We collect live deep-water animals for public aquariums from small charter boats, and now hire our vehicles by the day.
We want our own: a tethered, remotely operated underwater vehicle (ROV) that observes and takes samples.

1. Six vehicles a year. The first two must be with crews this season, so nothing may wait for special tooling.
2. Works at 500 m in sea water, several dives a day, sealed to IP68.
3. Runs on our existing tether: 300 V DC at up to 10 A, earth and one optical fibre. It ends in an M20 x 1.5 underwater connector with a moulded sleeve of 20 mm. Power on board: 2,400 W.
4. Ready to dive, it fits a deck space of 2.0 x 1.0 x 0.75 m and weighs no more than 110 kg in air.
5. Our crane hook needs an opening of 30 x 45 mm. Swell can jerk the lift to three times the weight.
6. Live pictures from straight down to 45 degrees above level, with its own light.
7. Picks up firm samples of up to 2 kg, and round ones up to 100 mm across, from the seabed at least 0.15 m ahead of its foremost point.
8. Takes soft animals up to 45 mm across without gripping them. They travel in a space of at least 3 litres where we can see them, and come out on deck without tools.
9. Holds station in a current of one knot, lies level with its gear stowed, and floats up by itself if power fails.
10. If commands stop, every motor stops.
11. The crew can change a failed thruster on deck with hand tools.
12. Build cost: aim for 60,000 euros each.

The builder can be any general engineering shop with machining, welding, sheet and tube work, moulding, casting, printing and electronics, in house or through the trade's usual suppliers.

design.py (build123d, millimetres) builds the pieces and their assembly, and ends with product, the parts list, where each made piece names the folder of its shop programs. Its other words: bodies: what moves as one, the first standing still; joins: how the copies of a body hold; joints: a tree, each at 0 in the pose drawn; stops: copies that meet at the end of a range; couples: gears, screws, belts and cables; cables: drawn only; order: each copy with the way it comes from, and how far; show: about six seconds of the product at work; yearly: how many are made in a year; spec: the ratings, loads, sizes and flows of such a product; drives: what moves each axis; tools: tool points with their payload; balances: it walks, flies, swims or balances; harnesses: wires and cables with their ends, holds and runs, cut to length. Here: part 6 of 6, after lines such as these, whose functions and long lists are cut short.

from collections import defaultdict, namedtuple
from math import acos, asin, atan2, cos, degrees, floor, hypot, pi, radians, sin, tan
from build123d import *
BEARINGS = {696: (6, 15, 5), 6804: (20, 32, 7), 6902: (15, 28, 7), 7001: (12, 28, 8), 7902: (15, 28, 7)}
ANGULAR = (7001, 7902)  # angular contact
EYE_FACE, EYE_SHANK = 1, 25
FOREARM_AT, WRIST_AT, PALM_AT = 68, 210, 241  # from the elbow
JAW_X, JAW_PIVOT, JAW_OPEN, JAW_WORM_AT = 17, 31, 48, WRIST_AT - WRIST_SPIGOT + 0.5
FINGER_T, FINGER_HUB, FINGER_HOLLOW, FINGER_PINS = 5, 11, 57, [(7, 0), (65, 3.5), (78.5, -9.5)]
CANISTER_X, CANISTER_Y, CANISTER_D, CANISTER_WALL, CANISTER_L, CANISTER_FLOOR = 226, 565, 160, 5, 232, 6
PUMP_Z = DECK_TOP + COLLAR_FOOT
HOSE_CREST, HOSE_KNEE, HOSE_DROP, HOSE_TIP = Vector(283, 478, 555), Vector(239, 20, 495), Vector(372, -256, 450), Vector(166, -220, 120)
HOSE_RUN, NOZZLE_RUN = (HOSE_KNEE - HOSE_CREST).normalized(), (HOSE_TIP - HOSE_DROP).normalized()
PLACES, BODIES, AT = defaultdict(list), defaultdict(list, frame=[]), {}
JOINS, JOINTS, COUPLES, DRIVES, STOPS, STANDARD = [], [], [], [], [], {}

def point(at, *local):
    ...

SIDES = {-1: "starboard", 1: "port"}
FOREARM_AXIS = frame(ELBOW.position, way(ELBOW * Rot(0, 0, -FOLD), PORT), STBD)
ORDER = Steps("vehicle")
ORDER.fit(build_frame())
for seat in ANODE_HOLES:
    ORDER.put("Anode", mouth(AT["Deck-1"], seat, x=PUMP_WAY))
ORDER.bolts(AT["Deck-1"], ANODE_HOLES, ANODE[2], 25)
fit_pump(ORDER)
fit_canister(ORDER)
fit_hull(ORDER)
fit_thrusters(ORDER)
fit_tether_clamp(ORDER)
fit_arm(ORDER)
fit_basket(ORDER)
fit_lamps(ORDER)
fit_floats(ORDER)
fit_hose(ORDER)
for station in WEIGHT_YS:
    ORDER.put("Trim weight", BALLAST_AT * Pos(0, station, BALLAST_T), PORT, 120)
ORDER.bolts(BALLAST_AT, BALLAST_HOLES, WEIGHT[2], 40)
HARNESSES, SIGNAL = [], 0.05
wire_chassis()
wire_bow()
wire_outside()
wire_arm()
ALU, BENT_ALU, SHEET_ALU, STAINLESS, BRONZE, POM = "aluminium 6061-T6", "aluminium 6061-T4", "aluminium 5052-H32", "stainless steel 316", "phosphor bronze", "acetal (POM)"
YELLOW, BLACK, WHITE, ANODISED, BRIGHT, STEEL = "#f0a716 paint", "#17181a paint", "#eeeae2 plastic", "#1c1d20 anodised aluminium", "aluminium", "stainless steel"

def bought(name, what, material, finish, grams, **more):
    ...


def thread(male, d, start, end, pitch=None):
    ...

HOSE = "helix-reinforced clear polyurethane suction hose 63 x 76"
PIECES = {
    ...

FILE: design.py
    **bought("Worm wheel", "throated worm wheel CuSn12Ni, module 1.5, 36 teeth, one start, 36 centres, bore 20 H7 with two keyways", BRONZE, "bronze", 310),
    **bought("Jaw wheel", "throated worm wheel CuSn12Ni, module 1, 24 teeth, one start, 17 centres, bore 6 with pin hole", BRONZE, "bronze", 40),
    **bought("Worm shim", "shim ring DIN 988 20 x 28 x 0.5", "steel", "steel", 1.2),
    **{k: v for number, grams in zip(ANGULAR, (21, 15)) for ring, share in (("outer", 0.7), ("inner", 0.3)) for k, v in bought(
        f"Bearing {number} {ring}", "angular-contact ball bearing {}, {} x {} x {}, 30 degrees".format(number, *BEARINGS[number]), "bearing steel 100Cr6", "steel", grams * share).items()},
    **bought("Earth lock washer", "serrated lock washer M4, 8 x 0.5, stainless", STAINLESS, STEEL, 0.14),
    **bought("Serrated washer M4", "serrated lock washer DIN 6798 M4, 8 x 0.5, stainless", STAINLESS, STEEL, 0.14),
    **bought("Serrated washer M5", "serrated lock washer DIN 6798 M5, 10 x 0.6, stainless", STAINLESS, STEEL, 0.27),
    **bought("Shaft washer", "penny washer M6, 25 x 1.5, stainless", STAINLESS, STEEL, 5.5),
    **bought("Thrust washer", "PTFE-faced bronze thrust washer 12 x 24 x 1.5", BRONZE, "bronze", 4),
    **bought("Back thrust washer", "PTFE-faced bronze thrust washer 10 x 20 x 1.5", BRONZE, "bronze", 3),
    **bought("Guard spacer", "aluminium spacer sleeve M4, 10 x 40", "aluminium", BRIGHT, 7),
    **bought("Eye spacer", "stainless spacer sleeve M8, 20 x 8", STAINLESS, STEEL, 16),
    **bought("Gap pad", "soft thermal gap pad 190 x 20 x 2.5, 3 W/m K, adhesive on both faces", "silicone", "grey rubber", 26),
    **{k: v for name, finish in (("Hull strap", STEEL), ("Stern strap", YELLOW)) for k, v in bought(name, "T-bolt band clamp 210 x 20 x 1, M8, stainless, rated 6 kN", STAINLESS, finish, 165, flexible=True).items()},
    **bought("Trim weight", "coated lead trim weight 80 x 56 x 25", "lead", BLACK, 1250),
    **bought("Lift foam", "syntactic foam block 2 litres, density 0.4, 600 m, cut to lie on a 140 tube and sealed", "foam", YELLOW, 800),
    **bought("Tie mount", "self-adhesive cable tie mount 10 x 10", "PA6", "black plastic", 0.3),
    **bought("Spacer sleeve", "nylon spacer sleeve M3, 6 x 6", "PA6", WHITE, 0.2),
    **{k: v for name, d in (("Float band", 150), ("Hull band", 210), ("Foam band", 200), ("Rest band", 150), ("Hose clip", 80)) for k, v in bought(name, f"worm-drive hose clip {d} x 10, stainless", STAINLESS, STEEL, d / 4, flexible=True).items()},
    **{k: v for name, length in (("Hose tie", 360), ("Rest tie", 360), ("Sleeve tie", 360), ("Sleeve strap", 180), ("Bar tie", 180), ("Float tie", 540), ("Long tie", 720))
       for k, v in bought(name, f"cable tie {length} x 4.8", "PA6", "black plastic", length / 180, flexible=True).items()},
    **{k: v for name, grams in (("Riser hose", 350), ("Suction hose", 660), ("Nozzle hose", 140)) for k, v in bought(name, f"{HOSE}, {round(grams / 8) * 10} long", "TPU", "#c4bfae plastic", grams).items()},
    **bought("Eye bolt", "long-shank eye bolt M8 x 25, stainless", STAINLESS, STEEL, 60, threads=[thread(True, 8, 0, -EYE_SHANK)]),
    **bought("Lifting link", "oblong master link 10 x 34 x 70, stainless, 1 t", STAINLESS, STEEL, 131),
    **bought("Anode", "zinc block anode 50 x 24 x 12", "zinc", "zinc", 95),
    **bought("Disc anode", "zinc disc anode 24 x 6", "zinc", "zinc", 19),
    **bought("Rolled net", "nylon netting, rolled and knotted", "fabric", "#77705f fabric", 60),
    **bought("Specimen", "sponge specimen", "foam", "#dccb9f foam", 80, prop=True),
}
ROPE = "#d9cdb4 rope"
THRUSTERS = [f"{side} {kind}" for side in SIDES.values() for kind in ("heave", "stern")]


def running(turns):
    return {name: turns * (360 if "port" in name else -360) for name in THRUSTERS} | {"pump": turns * 720}


product = {
    "name": "Observation and sampling ROV",
    "yearly": 6,
    "pieces": PIECES,
    "bodies": BODIES,
    "joins": JOINS,
    "joints": JOINTS,
    "stops": STOPS,
    "couples": COUPLES,
    "drives": DRIVES,
    "tools": [{"on": "Palm-1", "at": point(FOREARM_AXIS, 0, 0, PALM_AT + JAW_PIVOT + FINGER_HOLLOW), "payload_kg": 2}],
    "balances": True,  # it swims: about 3.7 kg of lift in sea water, level with the arm stowed; the buoyancy acts about 85 above the centre of mass
    "harnesses": HARNESSES,
    "cables": [  # the tether's strain-relief eye, and its line to the lifting link
        {"d": 18, "finish": ROPE, "through": [["frame", (0, 1080, 440), (1, 0.4, 0.2)], ["frame", (118, 1150, 480), (1, 0.8, 0.7)], ["frame", (190, 1210, 543), (1, 0.8, 0.7)], ["frame", (262, 1248, 552), (1, 0, -1)],
                                              ["frame", (245, 1222, 512), (-1, -0.6, -0.6)], ["frame", (128, 1148, 468), (-1, -0.6, -0.3)], ["frame", (30, 1086, 436), (-1, -0.5, -0.3)]]},
        {"d": 7, "finish": ROPE, "through": [["lifting link", (0, 664, 450), (0, 1, 0.1)], ["frame", (22, 900, 456), (0.15, 1, 0)], ["frame", (88, 1112, 448), (0.5, 1, 0.1)]]},
        {"d": 30, "finish": "#4c5a44 rope", "through": [["frame", (104, 1134, 464), (1, 0.7, 0.5)], ["frame", (132, 1155, 480), (1, 0.7, 0.5)]]},  # the seizing that closes the eye
    ],
    "order": ORDER,
    "show": [
        {"move": {"tilt": 90, "shoulder": 80, "elbow": -50, **running(2)}, "seconds": 1.3},
        {"move": {"tilt": 60, "shoulder": 148, "elbow": -85, "wrist": 90, "jaw": JAW_OPEN, **running(4)}, "seconds": 1.4},
        {"move": {"jaw": 16, **running(5)}, "seconds": 0.6},
        {"move": {"shoulder": 112, "elbow": -76, "wrist": 0, **running(6)}, "seconds": 0.7},
        {"move": {"tilt": 90, "yaw": 100, "elbow": -84, **running(8)}, "seconds": 1.3},
        {"move": {"tilt": 120, "yaw": 112, "elbow": -98, **running(9)}, "seconds": 0.5},
        {"move": {"jaw": 36, **running(10)}, "seconds": 0.5},
    ],
    "spec": {"grams": 97000, "volts": 300, "watts": 2400, "ip": 68,
             "flows": [{"of": "water", "bar": 0.2, "in": HOSE_TIP - NOZZLE_RUN * 10, "out": Vector(CANISTER_X, CANISTER_Y, PUMP_Z), "bore": 50}]},
}
